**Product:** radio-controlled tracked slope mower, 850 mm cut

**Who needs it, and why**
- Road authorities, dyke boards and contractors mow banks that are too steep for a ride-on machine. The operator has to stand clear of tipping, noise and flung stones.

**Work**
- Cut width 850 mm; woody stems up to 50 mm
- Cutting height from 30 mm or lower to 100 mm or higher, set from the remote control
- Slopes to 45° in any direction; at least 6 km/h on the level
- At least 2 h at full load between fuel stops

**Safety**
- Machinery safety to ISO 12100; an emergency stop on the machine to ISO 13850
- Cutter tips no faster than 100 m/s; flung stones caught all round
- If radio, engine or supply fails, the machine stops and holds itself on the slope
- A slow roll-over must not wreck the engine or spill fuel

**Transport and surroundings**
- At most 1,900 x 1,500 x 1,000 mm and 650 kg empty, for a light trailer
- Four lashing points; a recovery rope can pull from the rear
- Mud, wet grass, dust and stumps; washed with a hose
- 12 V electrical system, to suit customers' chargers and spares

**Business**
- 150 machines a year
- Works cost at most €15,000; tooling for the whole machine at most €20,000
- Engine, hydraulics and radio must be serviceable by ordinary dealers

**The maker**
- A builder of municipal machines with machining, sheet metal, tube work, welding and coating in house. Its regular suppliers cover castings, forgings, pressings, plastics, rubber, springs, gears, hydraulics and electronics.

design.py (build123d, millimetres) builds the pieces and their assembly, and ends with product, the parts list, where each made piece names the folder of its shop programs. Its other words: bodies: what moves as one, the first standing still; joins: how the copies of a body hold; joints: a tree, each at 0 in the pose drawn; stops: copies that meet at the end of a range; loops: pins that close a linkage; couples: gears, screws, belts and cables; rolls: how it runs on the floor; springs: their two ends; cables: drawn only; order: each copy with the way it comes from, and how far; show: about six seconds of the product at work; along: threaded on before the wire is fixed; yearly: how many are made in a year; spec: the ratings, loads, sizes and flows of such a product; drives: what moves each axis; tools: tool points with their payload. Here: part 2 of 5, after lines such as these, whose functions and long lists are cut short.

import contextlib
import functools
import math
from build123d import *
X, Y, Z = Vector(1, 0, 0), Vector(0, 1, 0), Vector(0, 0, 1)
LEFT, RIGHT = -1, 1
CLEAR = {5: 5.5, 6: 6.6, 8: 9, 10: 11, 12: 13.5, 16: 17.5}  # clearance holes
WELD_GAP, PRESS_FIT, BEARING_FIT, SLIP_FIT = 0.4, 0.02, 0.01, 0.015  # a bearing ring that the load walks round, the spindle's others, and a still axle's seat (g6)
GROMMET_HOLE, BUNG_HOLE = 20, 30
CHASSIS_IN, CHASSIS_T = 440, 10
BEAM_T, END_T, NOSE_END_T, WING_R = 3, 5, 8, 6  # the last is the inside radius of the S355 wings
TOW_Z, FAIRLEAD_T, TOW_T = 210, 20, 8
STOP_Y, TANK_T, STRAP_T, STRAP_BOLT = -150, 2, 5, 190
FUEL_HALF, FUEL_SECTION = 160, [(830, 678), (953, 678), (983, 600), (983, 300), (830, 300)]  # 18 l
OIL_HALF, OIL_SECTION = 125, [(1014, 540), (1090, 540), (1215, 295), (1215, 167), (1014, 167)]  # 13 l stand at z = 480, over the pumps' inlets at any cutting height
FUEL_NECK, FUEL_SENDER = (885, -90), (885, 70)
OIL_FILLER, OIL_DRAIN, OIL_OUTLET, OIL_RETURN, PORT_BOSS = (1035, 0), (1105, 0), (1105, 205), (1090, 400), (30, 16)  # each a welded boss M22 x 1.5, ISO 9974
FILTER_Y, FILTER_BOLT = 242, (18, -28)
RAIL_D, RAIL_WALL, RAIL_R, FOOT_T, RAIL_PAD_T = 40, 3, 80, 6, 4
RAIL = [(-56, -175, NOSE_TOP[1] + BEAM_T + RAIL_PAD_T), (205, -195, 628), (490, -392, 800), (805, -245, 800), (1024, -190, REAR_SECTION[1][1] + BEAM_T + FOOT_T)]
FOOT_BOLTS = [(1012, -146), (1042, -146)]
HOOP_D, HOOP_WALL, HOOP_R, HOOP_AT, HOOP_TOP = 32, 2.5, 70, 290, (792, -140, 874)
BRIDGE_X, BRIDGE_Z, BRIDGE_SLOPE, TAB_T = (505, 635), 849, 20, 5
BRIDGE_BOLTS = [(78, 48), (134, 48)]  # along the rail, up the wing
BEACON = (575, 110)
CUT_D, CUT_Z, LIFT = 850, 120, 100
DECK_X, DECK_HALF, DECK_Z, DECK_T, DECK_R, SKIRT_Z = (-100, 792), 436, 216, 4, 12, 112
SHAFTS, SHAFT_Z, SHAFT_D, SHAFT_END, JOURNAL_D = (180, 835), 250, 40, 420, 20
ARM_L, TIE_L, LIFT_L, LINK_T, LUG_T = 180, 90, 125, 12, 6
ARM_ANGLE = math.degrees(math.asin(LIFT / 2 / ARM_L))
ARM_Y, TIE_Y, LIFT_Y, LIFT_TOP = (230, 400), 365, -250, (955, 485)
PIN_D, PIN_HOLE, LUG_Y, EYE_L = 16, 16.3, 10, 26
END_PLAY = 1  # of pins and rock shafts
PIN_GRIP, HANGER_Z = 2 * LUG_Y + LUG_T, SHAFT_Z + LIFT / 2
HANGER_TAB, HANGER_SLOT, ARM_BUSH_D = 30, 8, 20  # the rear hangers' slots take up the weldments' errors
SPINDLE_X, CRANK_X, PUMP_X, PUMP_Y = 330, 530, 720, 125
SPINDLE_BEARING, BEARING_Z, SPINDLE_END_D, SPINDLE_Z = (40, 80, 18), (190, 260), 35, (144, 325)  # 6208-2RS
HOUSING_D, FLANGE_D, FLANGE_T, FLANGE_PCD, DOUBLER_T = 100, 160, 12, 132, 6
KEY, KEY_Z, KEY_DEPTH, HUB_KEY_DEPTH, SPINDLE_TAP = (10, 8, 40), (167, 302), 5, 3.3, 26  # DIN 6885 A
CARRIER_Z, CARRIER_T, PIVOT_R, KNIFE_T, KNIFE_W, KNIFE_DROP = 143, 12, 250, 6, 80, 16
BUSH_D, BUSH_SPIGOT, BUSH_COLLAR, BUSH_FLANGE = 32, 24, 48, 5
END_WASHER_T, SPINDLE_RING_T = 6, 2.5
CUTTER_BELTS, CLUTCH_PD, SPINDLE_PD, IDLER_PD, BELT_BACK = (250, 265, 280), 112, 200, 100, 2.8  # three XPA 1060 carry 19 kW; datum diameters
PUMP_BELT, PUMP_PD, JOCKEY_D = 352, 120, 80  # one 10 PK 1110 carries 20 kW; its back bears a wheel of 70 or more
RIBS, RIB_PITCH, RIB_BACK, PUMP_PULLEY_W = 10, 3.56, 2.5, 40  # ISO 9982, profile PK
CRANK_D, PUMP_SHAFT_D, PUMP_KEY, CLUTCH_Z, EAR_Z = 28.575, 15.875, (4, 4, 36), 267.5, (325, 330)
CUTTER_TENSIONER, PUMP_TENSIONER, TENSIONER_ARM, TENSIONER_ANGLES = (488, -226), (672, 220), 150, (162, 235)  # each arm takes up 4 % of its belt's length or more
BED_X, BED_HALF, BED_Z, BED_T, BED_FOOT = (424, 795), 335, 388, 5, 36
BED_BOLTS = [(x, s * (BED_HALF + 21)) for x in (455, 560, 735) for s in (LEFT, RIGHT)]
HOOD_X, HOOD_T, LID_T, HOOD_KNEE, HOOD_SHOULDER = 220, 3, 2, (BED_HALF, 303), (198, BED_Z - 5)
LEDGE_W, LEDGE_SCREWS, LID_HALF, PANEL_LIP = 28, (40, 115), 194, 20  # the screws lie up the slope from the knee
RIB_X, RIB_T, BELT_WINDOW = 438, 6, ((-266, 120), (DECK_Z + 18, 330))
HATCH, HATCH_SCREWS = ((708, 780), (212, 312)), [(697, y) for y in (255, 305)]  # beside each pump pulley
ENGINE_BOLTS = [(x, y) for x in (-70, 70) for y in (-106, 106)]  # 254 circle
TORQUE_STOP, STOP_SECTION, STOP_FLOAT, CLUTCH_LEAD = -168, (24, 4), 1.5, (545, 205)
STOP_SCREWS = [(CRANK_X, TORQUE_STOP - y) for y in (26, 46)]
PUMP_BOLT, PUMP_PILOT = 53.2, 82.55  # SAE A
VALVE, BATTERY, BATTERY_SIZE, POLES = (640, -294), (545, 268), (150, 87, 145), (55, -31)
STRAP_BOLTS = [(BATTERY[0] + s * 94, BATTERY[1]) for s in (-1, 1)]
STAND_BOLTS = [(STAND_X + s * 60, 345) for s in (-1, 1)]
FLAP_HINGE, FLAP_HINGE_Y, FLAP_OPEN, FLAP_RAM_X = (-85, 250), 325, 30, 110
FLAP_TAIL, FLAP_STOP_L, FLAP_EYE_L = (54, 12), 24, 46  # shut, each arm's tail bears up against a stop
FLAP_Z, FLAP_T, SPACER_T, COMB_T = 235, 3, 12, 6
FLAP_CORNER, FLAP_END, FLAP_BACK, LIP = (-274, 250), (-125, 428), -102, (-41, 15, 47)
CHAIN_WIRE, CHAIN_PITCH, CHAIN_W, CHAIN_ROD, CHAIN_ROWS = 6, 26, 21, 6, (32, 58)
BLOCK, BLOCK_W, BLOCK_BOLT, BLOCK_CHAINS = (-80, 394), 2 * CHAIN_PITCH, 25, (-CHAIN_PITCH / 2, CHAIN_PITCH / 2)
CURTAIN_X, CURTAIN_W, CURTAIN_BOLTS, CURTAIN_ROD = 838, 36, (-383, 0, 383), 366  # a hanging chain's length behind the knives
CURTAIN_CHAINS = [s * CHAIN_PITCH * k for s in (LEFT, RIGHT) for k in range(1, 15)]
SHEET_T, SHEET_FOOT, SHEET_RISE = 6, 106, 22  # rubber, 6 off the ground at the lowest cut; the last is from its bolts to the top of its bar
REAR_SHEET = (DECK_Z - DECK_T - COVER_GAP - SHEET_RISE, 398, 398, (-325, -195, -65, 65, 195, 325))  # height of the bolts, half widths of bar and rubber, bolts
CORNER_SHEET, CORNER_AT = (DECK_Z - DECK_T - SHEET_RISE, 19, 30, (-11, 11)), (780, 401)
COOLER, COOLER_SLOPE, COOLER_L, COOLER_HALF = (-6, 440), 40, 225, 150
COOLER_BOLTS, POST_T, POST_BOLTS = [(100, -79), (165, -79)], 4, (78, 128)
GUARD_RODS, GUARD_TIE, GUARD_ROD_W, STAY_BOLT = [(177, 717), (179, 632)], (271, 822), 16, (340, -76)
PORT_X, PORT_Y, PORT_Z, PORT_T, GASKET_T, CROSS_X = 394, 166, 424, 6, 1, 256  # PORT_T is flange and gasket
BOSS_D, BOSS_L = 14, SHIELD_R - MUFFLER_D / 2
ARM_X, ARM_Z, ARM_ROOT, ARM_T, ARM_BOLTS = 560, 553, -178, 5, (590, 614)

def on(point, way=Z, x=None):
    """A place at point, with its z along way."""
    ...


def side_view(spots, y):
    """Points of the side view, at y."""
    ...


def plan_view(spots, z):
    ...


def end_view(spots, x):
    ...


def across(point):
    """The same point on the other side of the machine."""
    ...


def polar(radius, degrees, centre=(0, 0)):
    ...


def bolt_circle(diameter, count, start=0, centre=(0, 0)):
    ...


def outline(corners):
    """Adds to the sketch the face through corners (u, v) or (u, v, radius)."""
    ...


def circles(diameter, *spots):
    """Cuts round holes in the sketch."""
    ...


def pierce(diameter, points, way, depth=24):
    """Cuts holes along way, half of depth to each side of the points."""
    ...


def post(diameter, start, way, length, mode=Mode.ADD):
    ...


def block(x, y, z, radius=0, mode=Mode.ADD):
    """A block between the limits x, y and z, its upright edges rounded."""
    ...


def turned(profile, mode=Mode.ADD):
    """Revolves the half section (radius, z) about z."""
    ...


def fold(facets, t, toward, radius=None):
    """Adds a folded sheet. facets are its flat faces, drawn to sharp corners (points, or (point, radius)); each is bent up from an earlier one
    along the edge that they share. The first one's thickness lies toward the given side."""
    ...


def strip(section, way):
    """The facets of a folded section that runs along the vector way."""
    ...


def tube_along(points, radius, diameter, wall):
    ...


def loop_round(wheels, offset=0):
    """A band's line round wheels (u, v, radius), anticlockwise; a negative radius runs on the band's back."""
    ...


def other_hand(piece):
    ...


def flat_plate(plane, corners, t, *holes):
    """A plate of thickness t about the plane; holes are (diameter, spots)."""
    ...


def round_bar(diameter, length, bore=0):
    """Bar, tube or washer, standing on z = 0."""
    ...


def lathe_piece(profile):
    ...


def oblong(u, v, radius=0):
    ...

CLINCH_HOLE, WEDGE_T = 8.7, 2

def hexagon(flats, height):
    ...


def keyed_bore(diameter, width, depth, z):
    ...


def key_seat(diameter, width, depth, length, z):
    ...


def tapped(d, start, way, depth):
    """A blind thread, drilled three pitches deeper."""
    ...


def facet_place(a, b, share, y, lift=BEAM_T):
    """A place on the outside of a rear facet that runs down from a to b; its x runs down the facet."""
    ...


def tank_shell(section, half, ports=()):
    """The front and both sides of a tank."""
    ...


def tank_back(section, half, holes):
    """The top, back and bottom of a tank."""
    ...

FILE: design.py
LAMP = facet_place(*FUEL_SECTION[1:3], 0.5, 0, TANK_T)
OIL_TOP, OIL_BOTTOM = Vector(*OIL_FILLER, OIL_SECTION[0][1] + TANK_T), Vector(*OIL_DRAIN, OIL_SECTION[-1][1] - TANK_T)
OIL_PORTS = [Vector(x, s * (OIL_HALF + TANK_T), z) for (x, z), s in ((OIL_OUTLET, LEFT), (OIL_OUTLET, RIGHT), (OIL_RETURN, RIGHT))]


def make_fuel_tank_shell():
    return tank_shell(FUEL_SECTION, FUEL_HALF)


def make_fuel_tank_back():
    return tank_back(FUEL_SECTION, FUEL_HALF, [(44, (*FUEL_NECK, FUEL_SECTION[0][1]), Z), (BUNG_HOLE, (*FUEL_SENDER, FUEL_SECTION[0][1]), Z)])


def make_oil_tank_shell():
    return tank_shell(OIL_SECTION, OIL_HALF, OIL_PORTS)


def make_oil_tank_back():
    return tank_back(OIL_SECTION, OIL_HALF, [(20, OIL_TOP, Z), (20, OIL_BOTTOM, Z)])


def make_tank_strap():
    return flat_plate(Plane.XY, oblong(36, 2 * STRAP_BOLT + 32, 5), STRAP_T, (CLEAR[8], [(0, s * STRAP_BOLT) for s in (LEFT, RIGHT)]))


def make_filler_neck():
    """Threaded M52 x 2 for the cap."""
    return lathe_piece([(22, 0), (24.5, 0), (24.5, 12), (26, 13.5), (26, 26.5), (24.5, 28), (22, 28)])


def make_filler_cap():
    with BuildPart() as part:
        turned([(26, -14), (32, -14), (32, 6), (28, 10), (0, 10), (0, 0), (26, 0)])
        pierce(8, plan_view(bolt_circle(68, 10), 0), Z, 30)
    return part.part


def port_fitting(flats, height, *more):
    """An M22 x 1.5 stud under a hexagon; more is the half section above it."""
    with BuildPart() as part:
        hexagon(flats, height)
        turned([(0, -13), (10.2, -13), (11, -12.2), (11, 1), (0, 1)])
        if more:
            turned([(0, height), *more])
    return part.part


def make_drain_plug():
    return port_fitting(24, 8)


def make_stud_union():
    return port_fitting(27, 10, (9, 10), (9, STUD_UNION_L), (0, STUD_UNION_L))


def make_breather():
    """Its neck passes through the rear beam, so that the oil is checked and filled from outside."""
    return lathe_piece([(0, -105), (2.5, -105), (2.5, -13), (11, -13), (11, 0), (13, 0), (13, 31), (21, 31), (21, 43), (18, 46), (0, 46)])


def make_fuel_sender():
    """Reed level sender with the fuel pick-up, pushed into its rubber bung."""
    return lathe_piece([(0, -370), (5, -370), (5, -14), (10.75, -10), (10.75, 3), (18, 3), (18, 14), (8, 18), (0, 18)])


def make_lamp_boss():
    return round_bar(BOSS_D, BOSS_L, 6)


def make_fuel_lamp():
    with BuildPart() as part:
        with BuildSketch():
            RectangleRounded(70, 64, 22)
        extrude(amount=BOSS_L + 6)
        fillet(part.edges().group_by(Axis.Z)[-1], 8)
        post(BOSS_D + 0.5, (0, 0, 0), Z, BOSS_L, Mode.SUBTRACT)
        pierce(CLEAR[6], [(0, 0, 0)], Z, 60)
    return part.part


FILTER_REACH, FILTER_STUB, STUD_UNION_L = 82, 22, 34


def make_oil_filter():
    """Return filter, hung by its head on the plane x = 0; its outlet passes through the wall."""
    with BuildPart() as part:
        block((-70, 0), (-30, 30), (-40, 16), 4)
        with Locations((-42, 0, 0)):
            add(lathe_piece([(0, -40), (38, -40), (38, -135), (30, -145), (0, -145)]))
        post(22, (-FILTER_REACH, 0, 0), X, FILTER_REACH + FILTER_STUB)  # G3/8 ports
        pierce(8, [(0, s * FILTER_BOLT[0], FILTER_BOLT[1]) for s in (LEFT, RIGHT)], X, 36)
    return part.part


def rail_points(past=0):
    """The left rail's centre line; past runs its ends on beyond the mitres."""
    p = [Vector(q) for q in RAIL]
    return [p[0] + (p[0] - p[1]).normalized() * past, *p[1:-1], p[-1] + (p[-1] - p[-2]).normalized() * past]


RAIL_PAST = 26


def make_left_rail():
    with BuildPart() as part:
        tube_along(rail_points(RAIL_PAST), RAIL_R, RAIL_D, RAIL_WALL)
        for x, y, z in (RAIL[0], RAIL[-1]):
            block((x - 70, x + 70), (y - 50, y + 50), (z - 60, z), mode=Mode.SUBTRACT)
    return part.part


def make_right_rail():
    return other_hand(make_left_rail())


def make_foot_backing():
    pitch = FOOT_BOLTS[1][0] - FOOT_BOLTS[0][0]
    return flat_plate(Plane.XY, oblong(pitch + 26, 60, 4), TOW_T, (8, [(-pitch / 2, 0), (pitch / 2, 0)]))


def make_rail_pad():
    """Spreads a rail's load on the nose."""
    return flat_plate(Plane.XY, oblong(74, 56, 4), RAIL_PAD_T, (6, [(0, 0)]))


def make_rail_foot():
    x, y = RAIL[-1][:2]
    return flat_plate(Plane.XY, [(-34, -24, 5), (36, -24, 5), (36, 58, 8), (-30, 58, 8)], FOOT_T, (CLEAR[8], [(u - x, v - y) for u, v in FOOT_BOLTS]), (6, [(0, 0)]))


RIDGE = (Vector(RAIL[3]) - Vector(RAIL[2])).normalized()  # along the rail's level stretch
HOOP_FOOT = Vector(RAIL[2]) + RIDGE * HOOP_AT
HOOP = [HOOP_FOOT, Vector(HOOP_TOP), across(HOOP_TOP), across(HOOP_FOOT)]
UPHILL = Z.cross(RIDGE) * math.cos(math.radians(BRIDGE_SLOPE)) + Z * math.sin(math.radians(BRIDGE_SLOPE))
WING = Plane(origin=RAIL[2], x_dir=RIDGE, z_dir=RIDGE.cross(UPHILL))


def make_cross_tube():
    with BuildPart() as part:
        tube_along(HOOP, HOOP_R, HOOP_D, HOOP_WALL)
        pierce(RAIL_D, [HOOP_FOOT], RIDGE, 80)
        pierce(RAIL_D, [across(HOOP_FOOT)], across(RIDGE), 80)
    return part.part


def gusset():
    """The plane and the corners of the lifting gusset between the cross tube and the left rail's rear leg."""
    up, down = (HOOP[1] - HOOP[0]).normalized(), (Vector(RAIL[4]) - Vector(RAIL[3])).normalized()
    normal = up.cross(down).normalized()
    gap = (Vector(RAIL[3]) - HOOP[0]).dot(normal)
    plane = Plane(origin=HOOP[0] + normal * (gap * 0.44), x_dir=up, z_dir=normal)
    touch = lambda diameter, off: math.sqrt((diameter / 2) ** 2 - (abs(off) - TAB_T / 2) ** 2) + 0.1
    on_hoop = [HOOP[0] + up * s + normal.cross(up) * touch(HOOP_D, gap * 0.44) for s in (52, 118)]
    on_rail = [Vector(RAIL[3]) + down * s - normal.cross(down) * touch(RAIL_D, gap * 0.56) for s in (92, 40)]
    return plane, [tuple(plane.to_local_coords(p))[:2] for p in on_hoop + on_rail]


def make_gusset():
    corners = gusset()[1]
    return flat_plate(Plane.XY, corners, TAB_T, (24, [tuple(sum(c[k] for c in corners) / 4 for k in (0, 1))]))


def make_bridge_tab():
    return flat_plate(Plane.XY, [(56, RAIL_D / 2), (156, RAIL_D / 2), (150, 64, 8), (62, 64, 8)], TAB_T, (CLEAR[8], BRIDGE_BOLTS))


def make_bridge():
    with BuildPart() as part:
        wing = lambda along, up: WING.from_local_coords((along, up, TAB_T / 2))
        knee = wing(0, (BRIDGE_Z - wing(0, 0).Z) / UPHILL.Z)
        edge = [knee + RIDGE * ((x - knee.X) / RIDGE.X) for x in BRIDGE_X]
        left = [*edge, wing(166, 25), wing(30, 25)]
        fold([edge + [across(p) for p in edge[::-1]], left, [across(p) for p in left]], BEAM_T, Z)
        pierce(CLEAR[8], [wing(*p) for p in BRIDGE_BOLTS], WING.z_dir)
        pierce(CLEAR[8], [across(wing(*p)) for p in BRIDGE_BOLTS], across(WING.z_dir))
        pierce(CLEAR[5], plan_view(bolt_circle(60, 3, centre=BEACON), BRIDGE_Z), Z)
        pierce(12, plan_view([BEACON], BRIDGE_Z), Z)
    return part.part


def make_beacon():
    with BuildPart() as part:
        turned([(0, 0), (48, 0), (48, 8), (43, 19), (30, 19), (30, 42), (43, 42), (43, 46), (38, 50), (0, 51)])
        pierce(5, plan_view(bolt_circle(60, 3), 0), Z, 24)
    return part.part


def make_beacon_lens():
    return lathe_piece([(39, 19), (42, 19), (42, 42), (39, 42)])


# ---------------------------------------------------------------- deck, cutter, lift

HOUSING_BOLTS = bolt_circle(FLANGE_PCD, 6, centre=(SPINDLE_X, 0))
POST_Y = COOLER_HALF - 20
CORNER_CHAINS = [(BLOCK[0], s * BLOCK[1] + y) for s in (LEFT, RIGHT) for y in BLOCK_CHAINS]
HANGER_X = [x - ARM_L * math.cos(math.radians(ARM_ANGLE)) for x in SHAFTS]
HANGERS = [[(x, s * y + k * LUG_Y) for s in (LEFT, RIGHT) for k in (-1, 1)] for x, y in zip(HANGER_X, ARM_Y)]
TIE_PINS = [polar(TIE_L, 90 - ARM_ANGLE, (x, SHAFT_Z)) for x in SHAFTS]
LIFT_PIN = polar(LIFT_L, -ARM_ANGLE, (SHAFTS[1], SHAFT_Z))
LIFT_LENGTH = math.dist(LIFT_PIN, LIFT_TOP)
LIFT_STROKE = LIFT_LENGTH - math.dist(polar(LIFT_L, ARM_ANGLE, (SHAFTS[1], SHAFT_Z)), LIFT_TOP)
FLAP_PIN = (FLAP_HINGE[0], HANGER_Z)
FLAP_LENGTH = FLAP_RAM_X - FLAP_PIN[0]
FLAP_STROKE = FLAP_LENGTH - math.dist(polar(HANGER_Z - FLAP_HINGE[1], 90 - FLAP_OPEN, FLAP_HINGE), (FLAP_RAM_X, HANGER_Z))


def make_deck():
    with BuildPart() as part:
        front, rear = DECK_X
        wide, end, notch = CURTAIN_BOLTS[-1] + 17, CURTAIN_X + CURTAIN_W / 2, LUG_Y + LUG_T + 2
        tongue = [(rear, -wide, 6), (end, -wide, 8), (end, LIFT_Y - notch, 3), (SHAFTS[1], LIFT_Y - notch, 6), (SHAFTS[1], LIFT_Y + notch, 6), (end, LIFT_Y + notch, 3),
                  (end, wide, 8), (rear, wide, 6)]  # carries the rear curtain, and passes the actuator's lever
        top = [(Vector(x, y, DECK_Z), r) for x, y, r in [(front, -DECK_HALF, 0), (rear, -DECK_HALF, 0), *tongue, (rear, DECK_HALF, 0), (front, DECK_HALF, 0)]]
        skirts = [side_view([(front, DECK_Z), (rear, DECK_Z)], s * DECK_HALF) + [(p, 10) for p in side_view([(rear, SKIRT_Z), (front + 44, SKIRT_Z)], s * DECK_HALF)]
                  for s in (LEFT, RIGHT)]
        fold([top, *skirts], DECK_T, -Z, DECK_R)
        with BuildSketch(Plane.XY.offset(DECK_Z)):
            for diameter, spots in ((HOUSING_D + 0.5, [(SPINDLE_X, 0)]), (CLEAR[10], HOUSING_BOLTS + BED_BOLTS), (CLEAR[12], [CUTTER_TENSIONER]),
                                    (CLEAR[8], [(CURTAIN_X, y) for y in CURTAIN_BOLTS] + [(x, s * POST_Y) for x in POST_BOLTS for s in (LEFT, RIGHT)]
                                     + [(x + BLOCK_BOLT, y) for x, y in CORNER_CHAINS])):
                with Locations(*spots):
                    Circle(diameter / 2)
            with Locations(*CORNER_CHAINS):
                RectangleRounded(CHAIN_W + 3, 9, 2)
            with Locations(*HANGERS[0], *HANGERS[1]):
                Rectangle(HANGER_TAB + WELD_GAP, LUG_T + WELD_GAP)
        extrude(amount=-DECK_T, mode=Mode.SUBTRACT)
    return part.part


def make_doubler():
    return flat_plate(Plane.XY, oblong(260, 260, 50), DOUBLER_T, (HOUSING_D + 0.5, [(0, 0)]), (CLEAR[10], bolt_circle(FLANGE_PCD, 6)))


def hanger(slot):
    """Its tab stands in a slot of the deck."""
    with BuildPart() as part:
        low = DECK_Z - HANGER_Z
        half = [(HANGER_TAB / 2, low - DECK_T + 1), (HANGER_TAB / 2, low), (36, low), (15 + slot / 2, 18, 16)]
        with BuildSketch(Plane.XZ):
            outline(half + [(-c[0], *c[1:]) for c in reversed(half)])
            if slot:
                SlotCenterToCenter(slot, PIN_HOLE, mode=Mode.SUBTRACT)
            else:
                circles(PIN_HOLE, (0, 0))
        extrude(amount=LUG_T / 2, both=True)
    return part.part


def make_hanger():
    return hanger(0)


def make_rear_hanger():
    return hanger(HANGER_SLOT)


def make_actuator_post():
    low = DECK_Z - HANGER_Z
    return flat_plate(Plane.XZ, [(-17, low), (36, low), (16, 18, 16), (-17, 18, 16)], LUG_T, (PIN_HOLE, [(0, 0)]))


def make_flap_knuckle():
    low, (tail, top) = DECK_Z - FLAP_HINGE[1], FLAP_TAIL
    return flat_plate(Plane.XZ, [(-14, low), (tail + 14, low), (tail + 3, top), (tail - FLAP_STOP_L - 5, top), (10, 16, 14), (-16, 16, 14)], LUG_T, (PIN_HOLE, [(0, 0)]))


def make_flap_stop():
    """Bridges two knuckles, and takes what presses the shut flap down."""
    return flat_plate(Plane.XY, oblong(FLAP_STOP_L, PIN_GRIP + 8, 2), LUG_T)


def make_pin():
    r, groove = PIN_D / 2, -PIN_GRIP - END_PLAY
    return lathe_piece([(0, 4), (10.5, 4), (11, 3.5), (11, 0), (r, 0), (r, groove), (6, groove), (6, groove - 1.35), (r, groove - 1.35),
                        (r, groove - 4), (r - 1, groove - 5), (0, groove - 5)])


def make_rock_shaft():
    return round_bar(SHAFT_D, 2 * SHAFT_END, SHAFT_D - 16)


def make_shaft_stub():
    r, shoulder = JOURNAL_D / 2 - 0.04, CHASSIS_IN - 2 - END_PLAY - SHAFT_END
    return lathe_piece([(0, -20), (10.9, -20), (11.9, -19), (11.9, 0), (SHAFT_D / 2 - 1, 0), (SHAFT_D / 2 - 1, shoulder - 6), (15, shoulder - 2), (15, shoulder), (r, shoulder),
                        (r, shoulder + 11), (r - 1, shoulder + 12), (0, shoulder + 12)])


def lever(length, t, eye=PIN_HOLE):
    with BuildPart() as part:
        with BuildSketch(Plane.XZ):
            add(Face(loop_round([(0, 0, 30), (length, 0, 18)])))
            circles(SHAFT_D + 0.4, (0, 0))
            circles(eye, (length, 0))
        extrude(amount=t / 2, both=True)
    return part.part


def make_lift_arm():
    return lever(ARM_L, LINK_T, ARM_BUSH_D)


def make_arm_bush():
    return round_bar(ARM_BUSH_D + 2 * PRESS_FIT, LINK_T, PIN_D + 0.08)


def make_tie_lever():
    return lever(TIE_L, LINK_T)


def make_actuator_lever():
    return lever(LIFT_L, LUG_T)


def make_tie_rod():
    span = SHAFTS[1] - SHAFTS[0]
    with BuildPart() as part:
        with BuildSketch(Plane.XZ):
            SlotCenterToCenter(span, 36)
            circles(PIN_HOLE, (-span / 2, 0), (span / 2, 0))
        extrude(amount=LINK_T / 2, both=True)
    return part.part


def ram_eye(radius, reach=EYE_L):
    with BuildSketch(Plane.XZ) as eye:
        Circle(radius)
        with Locations((0, reach / 2 + 2)):
            Rectangle(2 * radius - 6, reach + 4)
        circles(PIN_D + 0.1, (0, 0))
    extrude(eye.sketch, amount=LINK_T / 2, both=True)


def ram_case(tube, length, rod, gear, motor):
    """A screw actuator from its rear eye along z; gear box and motor lie toward x."""
    with BuildPart() as part:
        ram_eye(15)
        block((-tube / 2 - 2, gear[0]), (-gear[1] / 2, gear[1] / 2), (EYE_L, EYE_L + gear[2]), 10)
        post(tube, (0, 0, EYE_L), Z, length - EYE_L)
        post(motor[0], (gear[0] - motor[0] / 2 - 3, 0, EYE_L), Z, motor[1])
        post(rod + 0.1, (0, 0, 40), Z, length, Mode.SUBTRACT)
    return part.part


def ram_rod(rod, length, reach=EYE_L):
    with BuildPart() as part:
        ram_eye(15, reach)
        post(rod, (0, 0, reach), Z, length - reach)
    return part.part


def make_lift_actuator():
    return ram_case(50, LIFT_LENGTH - LIFT_STROKE - EYE_L - 1, 28, (112, 72, 60), (58, 140))


def make_lift_rod():
    return ram_rod(28, LIFT_LENGTH - LIFT_STROKE - 41)


def make_flap_actuator():
    return ram_case(32, FLAP_LENGTH - FLAP_STROKE - FLAP_EYE_L - 1, 20, (62, 42, 34), (38, 95))


def make_flap_rod():
    return ram_rod(20, FLAP_LENGTH - FLAP_STROKE - 41, FLAP_EYE_L)


BEARING_W = SPINDLE_BEARING[2]
HUB_Z = (BEARING_Z[1] + BEARING_W + SPINDLE_RING_T, SPINDLE_Z[1] + 1)  # of the spindle's pulley


def make_spindle():
    with BuildPart() as part:
        (low, high), (a, b), end, seat = SPINDLE_Z, BEARING_Z, SPINDLE_END_D / 2 - 0.02, (SPINDLE_BEARING[0] + BEARING_FIT) / 2
        turned([(0, low), (end - 1, low), (end, low + 1), (end, a + 0.5), (seat - 0.5, a + 0.5), (seat, a + 1), (seat, a + BEARING_W), (24, a + BEARING_W), (24, b), (seat, b),
                (seat, HUB_Z[0] - 1), (seat - 0.5, HUB_Z[0] - 0.5), (end, HUB_Z[0] - 0.5), (end, high - 1), (end - 1, high), (0, high)])
        tapped(12, (0, 0, low), Z, SPINDLE_TAP)
        tapped(12, (0, 0, high), -Z, SPINDLE_TAP)
        for z in KEY_Z:
            key_seat(SPINDLE_END_D, KEY[0], KEY_DEPTH, KEY[2], z)
    return part.part


def make_spindle_housing():
    with BuildPart() as part:
        (a, b), r, seat = BEARING_Z, HOUSING_D / 2, (SPINDLE_BEARING[1] - BEARING_FIT) / 2
        low, high = a - 1, b + BEARING_W
        turned([(seat + 1, low), (r - 1, low), (r, low + 1), (r, DECK_Z), (FLANGE_D / 2, DECK_Z), (FLANGE_D / 2, DECK_Z + FLANGE_T), (r, DECK_Z + FLANGE_T), (r, high - 1),
                (r - 1, high), (seat + 1, high), (seat, high - 1), (seat, b), (seat - 4, b), (seat - 4, a + BEARING_W), (seat, a + BEARING_W), (seat, low + 1)])
        pierce(10, plan_view(bolt_circle(FLANGE_PCD, 6), DECK_Z), Z, 3 * FLANGE_T)
    return part.part


def make_rotor_hub():
    with BuildPart() as part:
        top, shoulder, bore = BEARING_Z[0], CARRIER_Z + CARRIER_T, SPINDLE_END_D / 2
        turned([(bore, CARRIER_Z), (31, CARRIER_Z), (32, CARRIER_Z + 1), (32, shoulder), (37, shoulder), (37, top - 3), (25, top - 3), (25, top), (bore + 1, top), (bore, top - 1)])
        keyed_bore(SPINDLE_END_D, KEY[0], HUB_KEY_DEPTH, (CARRIER_Z, top))
    return part.part


def make_knife_carrier():
    with BuildPart() as part:
        with BuildSketch():
            add(Face(loop_round([(-PIVOT_R, 0, 38), (0, 0, 70), (PIVOT_R, 0, 38), (0, 0, 70)])))
            circles(64.3, (0, 0))
            circles(BUSH_SPIGOT, (-PIVOT_R, 0), (PIVOT_R, 0))
        extrude(amount=CARRIER_T)
    return part.part


def make_anti_wrap_cup():
    return round_bar(114, BEARING_Z[0] + 7 - CARRIER_Z - CARRIER_T, 108)


KNIFE_L, KNIFE_EDGE, KNIFE_BEVEL, KNIFE_LAND = math.sqrt((CUT_D / 2) ** 2 - (KNIFE_W / 2) ** 2) - PIVOT_R, 96, 25, 0.5


def make_knife():
    """Cranked down to the cut; both edges are ground, so that it can be turned to run either way."""
    with BuildPart() as part:
        half = KNIFE_W / 2
        facets = strip(side_view([(-38, KNIFE_DROP), (42, KNIFE_DROP), (82, 0), (KNIFE_L, 0)], -half), Y * KNIFE_W)
        facets[0][0], facets[0][3] = (facets[0][0], 30), (facets[0][3], 30)
        fold(facets, KNIFE_T, Z, 20)
        pierce(BUSH_D + 0.4, [(0, 0, KNIFE_DROP)], Z)
        run = KNIFE_T / math.tan(math.radians(KNIFE_BEVEL))
        with BuildSketch(Plane.YZ.offset(KNIFE_EDGE)):
            for s in (LEFT, RIGHT):
                outline([(s * half, KNIFE_LAND), (s * (half - run), KNIFE_T + KNIFE_LAND), (s * half, KNIFE_T + KNIFE_LAND)])
        extrude(amount=KNIFE_L, mode=Mode.SUBTRACT)
    return part.part


BUSH_L, SPIGOT_L = CARRIER_Z - CUT_Z - KNIFE_DROP, CARRIER_T - 1
UNDERCUT = (0.6, 0.3, 1.4, 2.5)  # DIN 509 E: radius, depth, length of its floor, whole length


def make_knife_bush():
    """The knife swings on its journal; its spigot sits in the carrier's reamed hole and takes the knife's pull, so the bolt only clamps."""
    (corner, deep, flat, wide), bore, top = UNDERCUT, 8.25, BUSH_L + SPIGOT_L
    shoulder = lambda r, z: [(r - deep, z, corner), (r - deep, z + flat), (r, z + wide)]
    journal, spigot = BUSH_D / 2, BUSH_SPIGOT / 2 - SLIP_FIT
    return lathe_piece([(bore, -BUSH_FLANGE), (BUSH_COLLAR / 2, -BUSH_FLANGE), (BUSH_COLLAR / 2, 0), *shoulder(journal, 0), (journal, BUSH_L),
                        *shoulder(spigot, BUSH_L), (spigot, top - 0.8), (spigot - 0.8, top), (bore, top)])


def make_end_washer():
    return round_bar(52, END_WASHER_T, CLEAR[12])


def make_pump_washer():
    return round_bar(28, 3, CLEAR[6])


def v_grooves(datum, grooves):
    """The rim of an SPA pulley, from below upward."""
    r = datum / 2 + BELT_BACK
    return [(r, grooves[0] - 10), *[p for z in grooves for p in ((r, z - 6.35), (r - 13, z - 1.8), (r - 13, z + 1.8), (r, z + 6.35))], (r, grooves[-1] + 10)]


def rib_flanks(outer, inner, middle=0):
    """The flanks of the pump belt's ribs between two depths under the pulley's rim, from below upward."""
    half = lambda depth: (RIB_PITCH - 0.5) / 2 - depth * math.tan(math.radians(20))
    return [(-depth, middle + RIB_PITCH * (k - (RIBS - 1) / 2) + s * half(depth)) for k in range(RIBS) for depth, s in ((outer, -1), (inner, -1), (inner, 1), (outer, 1))]


def belt(wheels, section):
    with BuildPart() as part:
        path = loop_round(wheels)
        with BuildSketch(Plane(origin=path @ 0, x_dir=(path % 0).cross(Z), z_dir=path % 0)):
            outline(section)
        sweep(path=path)
    return part.part

CUTTER_JOCKEY, PUMP_JOCKEY = (polar(TENSIONER_ARM, angle, pivot) for angle, pivot in zip(TENSIONER_ANGLES, (CUTTER_TENSIONER, PUMP_TENSIONER)))
CUTTER_RIM, PUMP_RIM = (CUTTER_BELTS[0] - 10, CUTTER_BELTS[-1] + 10), (PUMP_BELT - PUMP_PULLEY_W / 2, PUMP_BELT + PUMP_PULLEY_W / 2)


def make_cutter_belt():
    """Its jockey runs inside the slack side, so it is never bent backward."""
    return belt([(CRANK_X, 0, CLUTCH_PD / 2), (SPINDLE_X, 0, SPINDLE_PD / 2), (*CUTTER_JOCKEY, IDLER_PD / 2)],
                [(BELT_BACK, -6.35), (BELT_BACK, 6.35), (BELT_BACK - 10, 2.85), (BELT_BACK - 10, -2.85)])


def make_pump_belt():
    pulleys, ribs = [(x, y, PUMP_PD / 2) for x, y in ((CRANK_X, 0), (PUMP_X, -PUMP_Y), (PUMP_X, PUMP_Y))], rib_flanks(-0.3, 2)
    return belt([*pulleys, (*PUMP_JOCKEY, -JOCKEY_D / 2 - RIB_BACK)], [*ribs, (RIB_BACK, ribs[-1][1]), (RIB_BACK, ribs[0][1])])


PULLEY_RECESS, PULLEY_HUB = SPINDLE_PD - 34, 64


def make_spindle_pulley():
    """Dished over the housing, so that the belts pull on the upper bearing."""
    with BuildPart() as part:
        (low, top), bore = HUB_Z, SPINDLE_END_D / 2
        turned([(bore, low), (PULLEY_RECESS / 2, low), (PULLEY_RECESS / 2, CUTTER_RIM[0]), *v_grooves(SPINDLE_PD, CUTTER_BELTS),
                (PULLEY_HUB / 2, CUTTER_RIM[1]), (PULLEY_HUB / 2, top - 1), (PULLEY_HUB / 2 - 1, top), (bore, top)])
        keyed_bore(SPINDLE_END_D, KEY[0], HUB_KEY_DEPTH, HUB_Z)
    return part.part


def ribbed_pulley(bore, key):
    with BuildPart() as part:
        r, (low, top) = PUMP_PD / 2, PUMP_RIM
        turned([(0, low), (r, low), *[(r + u, z) for u, z in rib_flanks(0, 3.4, PUMP_BELT)], (r, top), (0, top)])
        turned([(26, low), (r - 9, low), (r - 9, top - 10), (26, top - 10)], mode=Mode.SUBTRACT)
        keyed_bore(bore + 0.04, key, key / 2 + 0.2, PUMP_RIM)
    return part.part


def make_crank_pulley():
    return ribbed_pulley(CRANK_D, 6.35)


def make_pump_pulley():
    return ribbed_pulley(PUMP_SHAFT_D, PUMP_KEY[0])


def make_clutch_rotor():
    """Its bolt lies sunk in the pulley, so that a belt passes between it and the deck; the collar keeps the coil's bearing."""
    with BuildPart() as part:
        (low, rim), top = CUTTER_RIM, PUMP_RIM[0]
        turned([(0, CLUTCH_Z), (34, CLUTCH_Z), (34, low), *v_grooves(CLUTCH_PD, CUTTER_BELTS), (80, rim + 2), (80, rim + 16), (24, rim + 16),
                (24, EAR_Z[1] + 0.2), (30, EAR_Z[1] + 0.2), (30, top), (0, top)])
        keyed_bore(CRANK_D + 0.04, 6.35, 3.4, (CLUTCH_Z, top))
    return part.part


def make_clutch_coil():
    """Field coil and brake, on a bearing of their own; the slot in its ear is loose on the torque stop."""
    with BuildPart() as part:
        low, (width, t) = CUTTER_RIM[1] + 16.5, STOP_SECTION
        turned([(24.05, low), (72, low), (72, EAR_Z[1]), (24.05, EAR_Z[1])])
        block((-22, 22), (TORQUE_STOP - 16, -60), EAR_Z, 6)
        block((-width / 2 - STOP_FLOAT, width / 2 + STOP_FLOAT), (TORQUE_STOP - t - STOP_FLOAT, TORQUE_STOP + STOP_FLOAT), EAR_Z, 1, Mode.SUBTRACT)
    return part.part


def make_torque_stop():
    """Hangs through the bed into the clutch's ear, and is drawn out from above to change the pump belt."""
    with BuildPart() as part:
        width, t = STOP_SECTION
        section = [(STOP_SCREWS[1][1] - 11, BED_Z), (TORQUE_STOP - t, BED_Z), (TORQUE_STOP - t, EAR_Z[0] - 10)]
        fold(strip(end_view(section, -width / 2), X * width), t, Z)
        pierce(CLEAR[6], [(0, y, BED_Z) for _, y in STOP_SCREWS], Z)
    return part.part


def tensioner(pivot, jockey, seat, way, rim, diameter, thread):
    """A rubber-sprung arm, bolted at z = seat; from the arm, the jockey wheel's stud reaches back through the heights rim."""
    with BuildPart() as part:
        far, near = rim[::way]
        arm = near + way * 8
        post(diameter, (*pivot, seat), Z * way, abs(arm - seat) + 1)
        with BuildSketch(Plane.XY.offset(arm)):
            add(Face(loop_round([(*pivot, 25), (*jockey, 16)])))
        extrude(amount=way * 8)
        post(24, (*jockey, arm), Z * -way, 7.7)
        post(17, (*jockey, arm), Z * -way, abs(arm - far) + 1)
        post(24, (*jockey, far - way * 0.3), Z * -way, 3)
        post(thread, (*pivot, seat), Z * way, 30, Mode.SUBTRACT)
    return part.part


def make_cutter_tensioner():
    return tensioner(CUTTER_TENSIONER, CUTTER_JOCKEY, DECK_Z, 1, CUTTER_RIM, 78, 12)


def make_pump_tensioner():
    return tensioner(PUMP_TENSIONER, PUMP_JOCKEY, BED_Z - BED_T, -1, PUMP_RIM, 60, 10)


def jockey(rim):
    """A wheel on sealed bearings, with a recess in each face."""
    (r, low), (_, top) = rim[0], rim[-1]
    face = lambda z, way: [(8.55, z), (22, z), (22, z + way * 12), (r - 16, z + way * 12), (r - 16, z)]
    return lathe_piece([*face(low, 1), *rim, *face(top, -1)[::-1]])


def make_cutter_jockey():
    return jockey(v_grooves(IDLER_PD, CUTTER_BELTS))


def make_pump_jockey():
    return jockey([(JOCKEY_D / 2, z) for z in PUMP_RIM])


PUMP_BOLTS = [(PUMP_X, s * PUMP_Y + k * PUMP_BOLT) for s in (LEFT, RIGHT) for k in (-1, 1)]
VALVE_BOLTS = [(VALVE[0] + x, VALVE[1]) for x in (-70, 20)]
BED_NUTS = STRAP_BOLTS + STOP_SCREWS + [(x, s * y) for s in (LEFT, RIGHT) for x, y in HATCH_SCREWS]
BED_WALLS = (BED_X[0] + BED_T / 2, BED_X[1] - 4)


def make_engine_bed():
    with BuildPart() as part:
        half = [(BED_HALF + BED_FOOT, DECK_Z), (BED_HALF - BED_T, DECK_Z), (BED_HALF - BED_T, BED_Z - BED_T)]
        facets = strip(end_view([(-y, z) for y, z in half] + half[::-1], BED_X[0]), X * (BED_X[1] - BED_X[0]))
        fold([facets[k] for k in (2, 1, 3, 0, 4)], BED_T, Z)
        pierce(CLEAR[10], plan_view(BED_BOLTS, DECK_Z), Z)
        pierce(CLEAR[10], plan_view([(CRANK_X + x, y) for x, y in ENGINE_BOLTS] + PUMP_BOLTS + [PUMP_TENSIONER], BED_Z), Z)
        pierce(CLEAR[8], plan_view(VALVE_BOLTS, BED_Z), Z)
        pierce(CLINCH_HOLE, plan_view(BED_NUTS, BED_Z), Z)
        pierce(CLEAR[8], side_view(STAND_BOLTS, BED_HALF), Y)
        pierce(80.4, plan_view([(CRANK_X, 0)], BED_Z), Z)
        pierce(PUMP_PILOT + 0.35, plan_view([(PUMP_X, s * PUMP_Y) for s in (LEFT, RIGHT)], BED_Z), Z)
        pierce(GROMMET_HOLE, plan_view([CLUTCH_LEAD], BED_Z), Z)
        through, reach = (BED_Z - BED_T, BED_Z), STOP_SECTION[0] / 2 + 1
        block((CRANK_X - reach, CRANK_X + reach), (TORQUE_STOP - 10, TORQUE_STOP + 1), through, 1, Mode.SUBTRACT)
        for s in (LEFT, RIGHT):
            block(HATCH[0], sorted(s * y for y in HATCH[1]), through, 15, Mode.SUBTRACT)
    return part.part


def make_hatch_lid():
    (_, rear), (inner, outer), front = *HATCH, HATCH_SCREWS[0][0] - 10
    corners = [(front, inner + 24, 4), (front + 15, inner - 6, 4), (rear + 6, inner - 6, 8), (rear + 6, outer + 6, 8), (front, outer + 6, 8)]
    return flat_plate(Plane.XY, corners, HOOD_T, (CLEAR[6], HATCH_SCREWS))


def make_bed_wall():
    y, top, ((left, right), (low, high)) = BED_HALF - BED_T, BED_Z - BED_T, BELT_WINDOW
    half = [(y - 12, low), (y, low + 12), (y, top - 8), (y - 8, top)]
    arch = [(left, low, 5), (left, 300, 10), (left + 56, high, 20), (right, high, 30), (right, low, 5)]
    return flat_plate(Plane.YZ, half + [(-u, v) for u, v in reversed(half)] + arch, BED_T)


def make_deck_rib():
    """With the cover's front it holds the deck flat round the spindle; the belts run through its window."""
    with BuildPart() as part:
        y, top, ((left, right), (low, high)) = BED_HALF - 14, BED_Z - 14, BELT_WINDOW
        with BuildSketch(Plane.YZ):
            outline([(-y, DECK_Z), (y, DECK_Z), (y, low + 20, 10), (right + 50, top, 20), (-y, top, 20)])
            with BuildSketch(mode=Mode.SUBTRACT):
                outline([(left, low, 15), (right, low, 15), (right, high, 30), (left, high, 30)])
        extrude(amount=RIB_T / 2, both=True)
    return part.part


HOOD_SLOPE = (Vector(0, *HOOD_SHOULDER) - Vector(0, *HOOD_KNEE)).normalized()
HOOD_FACE, HOOD_SPAN = HOOD_SLOPE.cross(X), (HOOD_X + HOOD_T + 0.5, BED_X[0] - 0.5)
PANEL_RISE = (HOOD_SHOULDER[1] + LID_T - HOOD_KNEE[1]) / HOOD_SLOPE.Z
HOOD_MIDDLE, PANEL_SCREWS = sum(HOOD_SPAN) / 2, (HOOD_X + HOOD_T + LEDGE_W / 2, BED_X[0] - LEDGE_W / 2)


def up_hood(along, x=0):
    """A point on the right slope of the belt cover, along from its knee."""
    return Vector(x, *HOOD_KNEE) + HOOD_SLOPE * along


def make_cover_front():
    """The belt cover's front and low sides, welded to the deck."""
    with BuildPart() as part:
        half = [(BED_HALF, DECK_Z), HOOD_KNEE, (HOOD_SHOULDER[0], HOOD_SHOULDER[1] + LID_T)]
        sides = [strip(end_view([(s * BED_HALF, DECK_Z), (s * BED_HALF, HOOD_KNEE[1] - 1)], HOOD_X), X * (HOOD_SPAN[1] - HOOD_X))[0] for s in (LEFT, RIGHT)]
        fold([end_view(half + [(-y, z) for y, z in reversed(half)], HOOD_X), *sides], HOOD_T, X)
    return part.part


def make_cover_ledge():
    """Carries a corner of the lid and an edge of a panel."""
    with BuildPart() as part:
        shoulder = Vector(-LEDGE_W / 2, *HOOD_SHOULDER)
        fold(strip([up_hood(16, shoulder.X), shoulder, shoulder - Y * 40], X * LEDGE_W), HOOD_T, -Z)
        pierce(CLINCH_HOLE, [up_hood(along) for along in LEDGE_SCREWS], HOOD_FACE)
    return part.part


def make_belt_cover():
    """A sloping panel of the cover, screwed on from outside; its lip holds the lid down."""
    with BuildPart() as part:
        top = up_hood(PANEL_RISE, HOOD_SPAN[0])
        fold(strip([up_hood(0, top.X), top, top - Y * PANEL_LIP], X * (HOOD_SPAN[1] - HOOD_SPAN[0])), LID_T, Z)
        pierce(CLEAR[6], [up_hood(along, x) for along in LEDGE_SCREWS for x in PANEL_SCREWS], HOOD_FACE)
    return part.part


def make_cover_lid():
    """Flat, so that it slides out sideways from under the engine and the exhaust."""
    return flat_plate(Plane.XY, oblong(HOOD_SPAN[1] - HOOD_SPAN[0], 2 * LID_HALF, 4), LID_T)


# ---------------------------------------------------------------- flap and chain curtains

SLANT = (Vector(*FLAP_END) - Vector(*FLAP_CORNER)).normalized()


def slanted(along, inward, side=RIGHT):
    """A point behind the flap's slanted edge."""
    p = Vector(*FLAP_CORNER) + SLANT * along + Vector(SLANT.Y, -SLANT.X) * inward
    return (p.X, side * p.Y)


FRONT_CHAINS = [[(FLAP_CORNER[0] + d, CHAIN_PITCH * (k - (n - 1) / 2)) for k in range(n)] for d, n in zip(CHAIN_ROWS, (17, 16))]
SIDE_CHAINS = [[(first + 25.5 * k, d) for k in range(n)] for d, first, n in zip(CHAIN_ROWS, (20, 35), (8, 6))]
SIDE_RODS, FRONT_ROD = [(14, 190), (29, 140)], 430  # start and length
FLAP_BOLTS = [(FLAP_CORNER[0] + 11, y) for y in (-232, -116, 0, 116, 232)] + [slanted(a, 11, s) for a in (52, 140, 222) for s in (LEFT, RIGHT)]


def flap_band():
    """The outline of the strips under the flap's edge."""
    half = [FLAP_CORNER, FLAP_END, (FLAP_BACK, FLAP_END[1]), (FLAP_BACK, 330), (FLAP_CORNER[0] + 88, 218, 10)]
    outline(half + [(c[0], -c[1], *c[2:]) for c in reversed(half)])


def make_flap():
    with BuildPart() as part:
        corner, end, lip = Vector(*FLAP_CORNER, FLAP_Z), Vector(*FLAP_END, FLAP_Z), Vector(LIP)
        half = [corner, end, Vector(FLAP_BACK, FLAP_END[1], FLAP_Z)]
        front = [corner - Y * 4, corner - Y * 1.4 + lip]
        side = [corner + SLANT * 4, end - SLANT * 3, corner + SLANT * 200 + lip * 0.5, corner + SLANT * 1.4 + lip]
        fold([half + [across(p) for p in half[::-1]], front + [across(p) for p in front[::-1]], side, [across(p) for p in side]], FLAP_T, Z)
        pierce(CLEAR[8], plan_view(FLAP_BOLTS, FLAP_Z), Z, 8)
    return part.part


def make_flap_spacer():
    """The bright strip between flap and comb; its windows shut the chain rods in."""
    with BuildPart() as part:
        with BuildSketch() as plan:
            flap_band()
            x = FLAP_CORNER[0]
            with BuildSketch(mode=Mode.SUBTRACT):
                with Locations((x + sum(CHAIN_ROWS) / 2, 0)):
                    RectangleRounded(50, FRONT_ROD + 1, 2)
                (a, b), (c, d) = [(start - 0.5, start + length + 0.5) for start, length in SIDE_RODS]
                for s in (LEFT, RIGHT):
                    outline([(*slanted(*p, s), 2) for p in ((a, 20), (b, 20), (b, 40), (b - 4, 45), (d, 45), (d, 70), (c, 70), (c, 45), (a, 45))])
            with Locations((x, 72), *[slanted(170, 0, s) for s in (LEFT, RIGHT)]):  # nicks in its edge
                RegularPolygon(2, 4, mode=Mode.SUBTRACT)
        extrude(plan.sketch, amount=SPACER_T)
        pierce(CLEAR[8], plan_view(FLAP_BOLTS, 0), Z, 3 * SPACER_T)
    return part.part


def make_chain_comb():
    with BuildPart() as part:
        with BuildSketch():
            flap_band()
            circles(CLEAR[8], *FLAP_BOLTS)
            with Locations(*[place for row in chain_rows() for place in row]):
                RectangleRounded(CHAIN_W + 1.5, CHAIN_WIRE + 1, 2, mode=Mode.SUBTRACT)
        extrude(amount=COMB_T)
    return part.part


def chain_rows():
    """The places of the flap's chains in plan, row by row; y runs along the rod."""
    turn = math.degrees(math.atan2(SLANT.X, SLANT.Y))
    return [[Pos(*p) for p in row] for row in FRONT_CHAINS] + [[Pos(*slanted(*p, s)) * Rot(0, 0, -s * turn) for p in row] for s in (LEFT, RIGHT) for row in SIDE_CHAINS]


def chain(links):
    """Hangs from a rod that lies along y through the origin."""
    with BuildPart() as link:
        with BuildSketch(Plane.XZ, mode=Mode.PRIVATE) as line:
            SlotOverall(CHAIN_PITCH + CHAIN_WIRE + 0.4, CHAIN_W - CHAIN_WIRE, rotation=90)
        with BuildSketch():
            with Locations(((CHAIN_W - CHAIN_WIRE) / 2, 0)):
                Circle(CHAIN_WIRE / 2)
        sweep(path=line.sketch.wire())
    with BuildPart() as part:
        add([Pos(0, 0, (CHAIN_ROD - CHAIN_PITCH - 0.4) / 2 - k * (CHAIN_PITCH + 0.8)) * Rot(0, 0, 90 * k) * link.part for k in range(links)])
    return part.part


def make_front_rod():
    return round_bar(CHAIN_ROD, FRONT_ROD)


def make_long_side_rod():
    return round_bar(CHAIN_ROD, SIDE_RODS[0][1])


def make_short_side_rod():
    return round_bar(CHAIN_ROD, SIDE_RODS[1][1])


def make_flap_arm():
    low, back, (tail, top) = FLAP_Z + FLAP_T - FLAP_HINGE[1], FLAP_BACK - FLAP_HINGE[0], FLAP_TAIL
    corners = [(-88, low), (back, low), (-8, -17, 8), (12, -17, 15), (tail, -1, 3), (tail, top, 2), (22, top), (10, 17, 15), (-25, 17, 20), (-88, low + 7, 2)]
    return flat_plate(Plane.XZ, corners, LINK_T, (PIN_HOLE, [(0, 0)]))


def make_flap_horn():
    """The actuator pulls at the rear end of its slot, so the flap is free to ride up over what it meets."""
    with BuildPart() as part:
        low, back, reach = FLAP_Z + FLAP_T - FLAP_PIN[1], FLAP_BACK - FLAP_PIN[0], FLAP_PIN[1] - FLAP_HINGE[1]
        with BuildSketch(Plane.XZ):
            outline([(-85, low), (back, low), (23, 0, 15), (2, 23, 15), (-40, 10, 20)])
            SlotArc(Edge.make_three_point_arc(*[polar(reach, 90 + FLAP_OPEN * f, (0, -reach)) for f in (0, 0.5, 1)]), PIN_HOLE, mode=Mode.SUBTRACT)
        extrude(amount=LUG_T / 2, both=True)
    return part.part


def make_chain_block():
    with BuildPart() as part:
        with BuildSketch():
            outline([(-20, -BLOCK_W / 2, 2), (38, -BLOCK_W / 2, 2), (38, BLOCK_W / 2, 2), (-20, BLOCK_W / 2, 2)])
            with Locations(*[(0, y) for y in BLOCK_CHAINS]):
                RectangleRounded(CHAIN_W + 2, 9, 2, mode=Mode.SUBTRACT)
                circles(CLEAR[8], (BLOCK_BOLT, 0))
        extrude(amount=SPACER_T)
        pierce(CHAIN_ROD, [(0, 0, SPACER_T / 2)], Y, BLOCK_W + 2)
    return part.part


def make_curtain_comb():
    with BuildPart() as part:
        with BuildSketch():
            RectangleRounded(CURTAIN_W, 2 * CURTAIN_BOLTS[-1] + 30, 4)
            circles(CLEAR[8], *[(0, y) for y in CURTAIN_BOLTS])
            with Locations(*[(0, y) for y in CURTAIN_CHAINS]):
                RectangleRounded(CHAIN_W + 1.5, CHAIN_WIRE + 1, 2, mode=Mode.SUBTRACT)
        extrude(amount=COMB_T)
    return part.part


def make_curtain_rod():
    return round_bar(CHAIN_ROD, CURTAIN_ROD)


def sheet_bar(sheet):
    _, half, _, spots = sheet
    return flat_plate(Plane.YZ, [(-half, -10), (half, -10), (half, SHEET_RISE), (-half, SHEET_RISE)], BEAM_T, (CLEAR[6], [(y, 0) for y in spots]))


def rubber_sheet(sheet):
    z, _, half, spots = sheet
    return flat_plate(Plane.YZ, [(-half, SHEET_FOOT - z), (half, SHEET_FOOT - z), (half, 9), (-half, 9)], SHEET_T, (CLEAR[6], [(y, 0) for y in spots]))


def sheet_strip(sheet):
    _, half, _, spots = sheet
    return flat_plate(Plane.YZ, oblong(2 * half, 18, 3), BEAM_T, (CLEAR[6], [(y, 0) for y in spots]))


def make_rear_bar():
    return sheet_bar(REAR_SHEET)


def make_rear_sheet():
    """Closes the gaps between the rear chains; it is too short to reach the knives."""
    return rubber_sheet(REAR_SHEET)


def make_rear_strip():
    return sheet_strip(REAR_SHEET)


def make_corner_bar():
    return sheet_bar(CORNER_SHEET)


def make_corner_sheet():
    """Closes the gap between the rear chains and the deck's skirt."""
    return rubber_sheet(CORNER_SHEET)


def make_corner_strip():
    return sheet_strip(CORNER_SHEET)


# ---------------------------------------------------------------- engine, hydraulics, exhaust, electrics

SHROUD_Z, CLEANER, OIL_SPIGOT = (232, 348), (192, 415), (-52, -186, 50)  # from the crankshaft's axis and the engine's mounting face
CLEANER_BOLTS, SHROUD_BOSS = [(150, y) for y in (-50, 40)], (STAY_BOLT[0] - CRANK_X, STAY_BOLT[1], SHROUD_Z[1])
STARTER, ENGINE_PLUG, FUEL_INLET = (58, 160), (112, 108, 198), (156, 0, 160)


def cylinder_bank():
    """x runs along the cylinder."""
    with BuildPart() as bank:
        with BuildSketch(Plane.YZ.offset(100)):
            with Locations((0, 156)):
                RectangleRounded(100, 140, 8)
        extrude(amount=115)
        with Locations(*[(x, 0, 154) for x in range(142, 212, 12)]):  # fins
            Box(4, 128, 156)
        block((212, 262), (-64, 64), (78, 232), 8)
        with BuildSketch(Plane.YZ.offset(262)):  # rocker cover
            with Locations((0, 156)):
                RectangleRounded(112, 146, 26)
        extrude(amount=8)
        with BuildSketch(Plane.YZ.offset(270)):
            with Locations((0, 156)):
                RectangleRounded(88, 122, 20)
        extrude(amount=24, taper=15)
        with BuildSketch(Plane.YZ.offset(270)):
            with Locations(*[(y, 156 + s * z) for y, z in ((-44, 61), (0, 67), (44, 61)) for s in (-1, 1)]):
                RegularPolygon(5.8, 6)
        extrude(amount=6)
        block((240, 280), (-6, 22), (230, 252), 3)  # the shroud's lug, and its screw
        post(12, (280, 8, 241), X, 5)
        block((290, 296), (-12, 12), (118, 194))
        post(22, (240, -82, 170), Y, 164)  # plug cap and coil
    return bank.part


def fan_cowl():
    with BuildPart() as shroud:
        with BuildSketch(Plane.XY.offset(SHROUD_Z[0])):
            Circle(180)
            outline([(40, -175), (-100, -212, 20), (-178, -212, 20), (-240, -130, 20), (-240, 130, 20), (-178, 212, 20), (-100, 212, 20), (40, 175)])
        extrude(amount=SHROUD_Z[1] - SHROUD_Z[0])
        turned([(0, 200), (290, 200), (290, 285), (235, 326), (160, SHROUD_Z[1]), (0, SHROUD_Z[1])], mode=Mode.INTERSECT)
        with BuildSketch(Plane.YZ.offset(-240)) as seam:  # round the front cover
            with Locations((0, SHROUD_Z[0])):
                RectangleRounded(222, 134, 10)
                RectangleRounded(218, 130, 8, mode=Mode.SUBTRACT)
        extrude(seam.sketch, amount=1.5, mode=Mode.SUBTRACT)
        for s in (LEFT, RIGHT):  # screw heads
            post(11, (-243, s * 90, 286), X, 5)
            post(11, (-44, s * 202, 322), Y * -s, 10)
        post(20, SHROUD_BOSS, -Z, 24)
        pierce(6, [SHROUD_BOSS], Z, 28)
        pierce(8, plan_view(CLEANER_BOLTS, SHROUD_Z[1]), Z, 40)
    with BuildPart() as screen:  # louvred guard over the fan
        rings = [p for r in range(92, 35, -14) for p in ((r + 8, 424), (r + 8, 416), (r, 416), (r, 424))]
        turned([(0, SHROUD_Z[1] - 2), (128, SHROUD_Z[1] - 2), (122, 412), (112, 424), *rings, (0, 424)])
        with Locations(*[Rot(0, 0, a) * Pos(126, 0, 382) * Rot(35, 0, 0) for a in range(72, 289, 12)]):
            Box(24, 11, 54, mode=Mode.SUBTRACT)
    return [shroud.part, screen.part]


def make_engine():
    """90 degree V-twin with a vertical shaft, heads forward; its origin is on the mounting face."""
    with BuildPart() as crankcase:
        turned([(17.55, -5), (40, -5), (40, 0), (146, 0), (150, 6), (150, 66), (136, 72), (136, SHROUD_Z[0] + 1), (0, SHROUD_Z[0] + 1), (0, 200), (17.55, 200)])
        x, z = PORT_X - CRANK_X, PORT_Z - BED_Z
        for s in (LEFT, RIGHT):  # exhaust ports
            with BuildSketch(Plane.YZ.offset(x)):
                outline([(s * (PORT_Y + y), z + h) for y, h in ((-42, -22), (42, -22), (42, 22), (12, 22), (12, 54), (-22, 54), (-22, 22), (-42, 22))])
            extrude(amount=26)
        post(74, (*STARTER, 84), Z, 149)
        post(72, OIL_SPIGOT, Y, 70)
        post(20, OIL_SPIGOT, -Y, 14)
        post(24, ENGINE_PLUG, -Y, 60)
        post(14, FUEL_INLET, -X, 30)
        block((ARM_X - CRANK_X + 8, ARM_BOLTS[1] - CRANK_X + 14), (ARM_ROOT, -80), (ARM_Z - BED_Z - 22, ARM_Z - BED_Z + 22))
        pierce(8, [(x, s * PORT_Y + k * 32, z) for s in (LEFT, RIGHT) for k in (-1, 1)], X, 36)
        pierce(22, [(x, s * PORT_Y, z) for s in (LEFT, RIGHT)], X, 36)
        pierce(8, side_view([(x - CRANK_X, ARM_Z - BED_Z) for x in ARM_BOLTS], ARM_ROOT), Y, 40)
        pierce(10, plan_view(ENGINE_BOLTS, 0), Z, 56)
    with BuildPart() as throttle:  # throttle body and control unit
        block((-290, -130), (-78, 78), (196, 312), 14)
    bank, cowl = cylinder_bank(), fan_cowl()
    with BuildPart() as part:
        add([crankcase.part, throttle.part, *cowl, *[Rot(0, 0, 180 + s * 45) * bank for s in (LEFT, RIGHT)]])
    return part.part


def make_crankshaft():
    with BuildPart() as part:
        low, shoulder = CLUTCH_Z + 2, PUMP_RIM[1]
        turned([(0, low), (CRANK_D / 2 - 1, low), (CRANK_D / 2, low + 1), (CRANK_D / 2, shoulder), (17.5, shoulder), (17.5, BED_Z + 199.9), (0, BED_Z + 199.9)])
        post(12, (0, 0, low), Z, 32, Mode.SUBTRACT)
        key_seat(CRANK_D, 6.35, 3.2, 90, 322)
    return part.part


def make_engine_oil_filter():
    """Spin-on filter, M20 x 1.5."""
    return lathe_piece([(10, 0), (33, 0), (35, 2), (35, 6), (33.5, 8), (33.5, 78, 12), (0, 80), (0, 18), (10, 18)])


def make_air_cleaner():
    """5 inch canister with its foot, rain cap and outlet hose; it stands in the engine's frame."""
    with BuildPart() as part:
        x, z = CLEANER
        post(126, (x, -150, z), Y, 280)
        for y in (-150, -118, -86, -54, 110):
            post(134, (x, y, z), Y, 10)
        with Locations(*[Pos(x, -129, z) * Rot(0, angle, 0) * Pos(0, 0, 66) for angle in (-60, 60)]):  # the lid's clips
            Box(14, 36, 10)
        block((135, 200), (-75, 55), (SHROUD_Z[1], SHROUD_Z[1] + 6), 5)
        block((170, 200), (-45, 25), (SHROUD_Z[1], SHROUD_Z[1] + 16))
        tube_along([(x, -150, z), (x, -200, z), (84, -130, z), (84, -130, SHROUD_Z[1])], 26, 50, 4)
        post(52, (x, 88, z - 21), X, 75)
        with Locations(on((x + 70, 88, z - 21), X)):
            add(lathe_piece([(0, 0), (68, 0), (68, 10), (56, 20), (16, 25), (14, 29), (0, 29)]))
        for spot in CLEANER_BOLTS:
            post(CLEAR[8], (*spot, SHROUD_Z[1]), Z, 6, Mode.SUBTRACT)
            post(22, (*spot, SHROUD_Z[1] + 6), Z, 140, Mode.SUBTRACT)
    return part.part


PUMP_PORT, PUMP_INLET, PUMP_LINK, PUMP_PLUG = (24, -70, 119), (0, -40, 36), (0, 66, 119), (36, 40, 148)
PUMP_DRAIN, PUMP_CHARGE = (-58, -20, 126), (-58, -20, 32)  # the case drains at its top, and so stays full
VALVE_COILS, VALVE_TOP = (-19, 19), 134
VALVE_OUT, VALVE_DRAIN, VALVE_CHARGE, VALVE_BRAKES = (-138, 0, 12), (-64, 0, 70), (-5, 35, PUMP_CHARGE[2]), [(48, s * 13, 36) for s in (LEFT, RIGHT)]


def make_pump():
    """Swashplate pump with proportional solenoids and charge pump, on an SAE A flange."""
    with BuildPart() as part:
        with BuildSketch():
            add(Face(loop_round([(0, -PUMP_BOLT, 13), (0, 0, 47), (0, PUMP_BOLT, 13), (0, 0, 47)])))
            circles(10, (0, -PUMP_BOLT), (0, PUMP_BOLT))
        extrude(amount=16)
        post(PUMP_PILOT, (0, 0, 0), -Z, 5)
        block((-44, 44), (-40, 40), (16, 100), 14)
        block((-46, 46), (-52, 52), (100, 138), 6)
        post(60, (0, 0, 138), Z, 22)
        for s in (LEFT, RIGHT):
            post(32, (0, s * 40, 74), Y * s, 42)  # solenoids
            post(22, (s * PUMP_PORT[0], *PUMP_PORT[1:]), Y, 20)  # G1/2 ports
        post(22, PUMP_INLET, Y, 16, Mode.SUBTRACT)  # M22 x 1.5
        post(14, PUMP_DRAIN, X, 16)
        post(14, PUMP_CHARGE, X, 16)
        post(14, PUMP_LINK, -Y, 16)
        post(14, PUMP_PLUG, -Z, 12)
        post(20.1, (0, 0, -6), Z, 86, Mode.SUBTRACT)
    return part.part


def make_pump_shaft():
    with BuildPart() as part:
        low, shoulder = PUMP_RIM[0] + 1, PUMP_RIM[1]
        turned([(0, low), (PUMP_SHAFT_D / 2, low), (PUMP_SHAFT_D / 2, shoulder), (10, shoulder), (10, BED_Z + 79.9), (0, BED_Z + 79.9)])
        post(6, (0, 0, low), Z, 16, Mode.SUBTRACT)
        key_seat(PUMP_SHAFT_D, PUMP_KEY[0], 2, PUMP_KEY[2], PUMP_BELT + 0.5)
    return part.part


def make_valve_block():
    """A 3/2 valve for each brake: it lets charge pressure in, or the brake's oil out to the cooler, with that of the pumps' cases."""
    with BuildPart() as part:
        for x, top in (((-128, 38), 24), ((-90, 38), 60), ((-38, 38), 72)):
            block(x, (-27, 27), (0, top), 2)
        for x in VALVE_COILS:
            post(30, (x, 0, 72), Z, 50)
            post(18, (x, 0, 122), Z, VALVE_TOP - 122)
        for port, way, diameter in ((VALVE_OUT, X, 20), (VALVE_DRAIN, -Z, 16), (VALVE_CHARGE, -Y, 14), *[(p, -X, 14) for p in VALVE_BRAKES]):
            post(diameter, port, way, 11)
        with BuildSketch(Plane.XZ.offset(27)):  # the plugs of its cross bores
            with Locations(*[(x, z) for x in VALVE_COILS for z in (34, 56)]):
                Circle(6)
                RegularPolygon(3, 6, mode=Mode.SUBTRACT)
        extrude(amount=2)
        pierce(8, [(x - VALVE[0], 0, 0) for x, _ in VALVE_BOLTS], Z, 36)
    return part.part
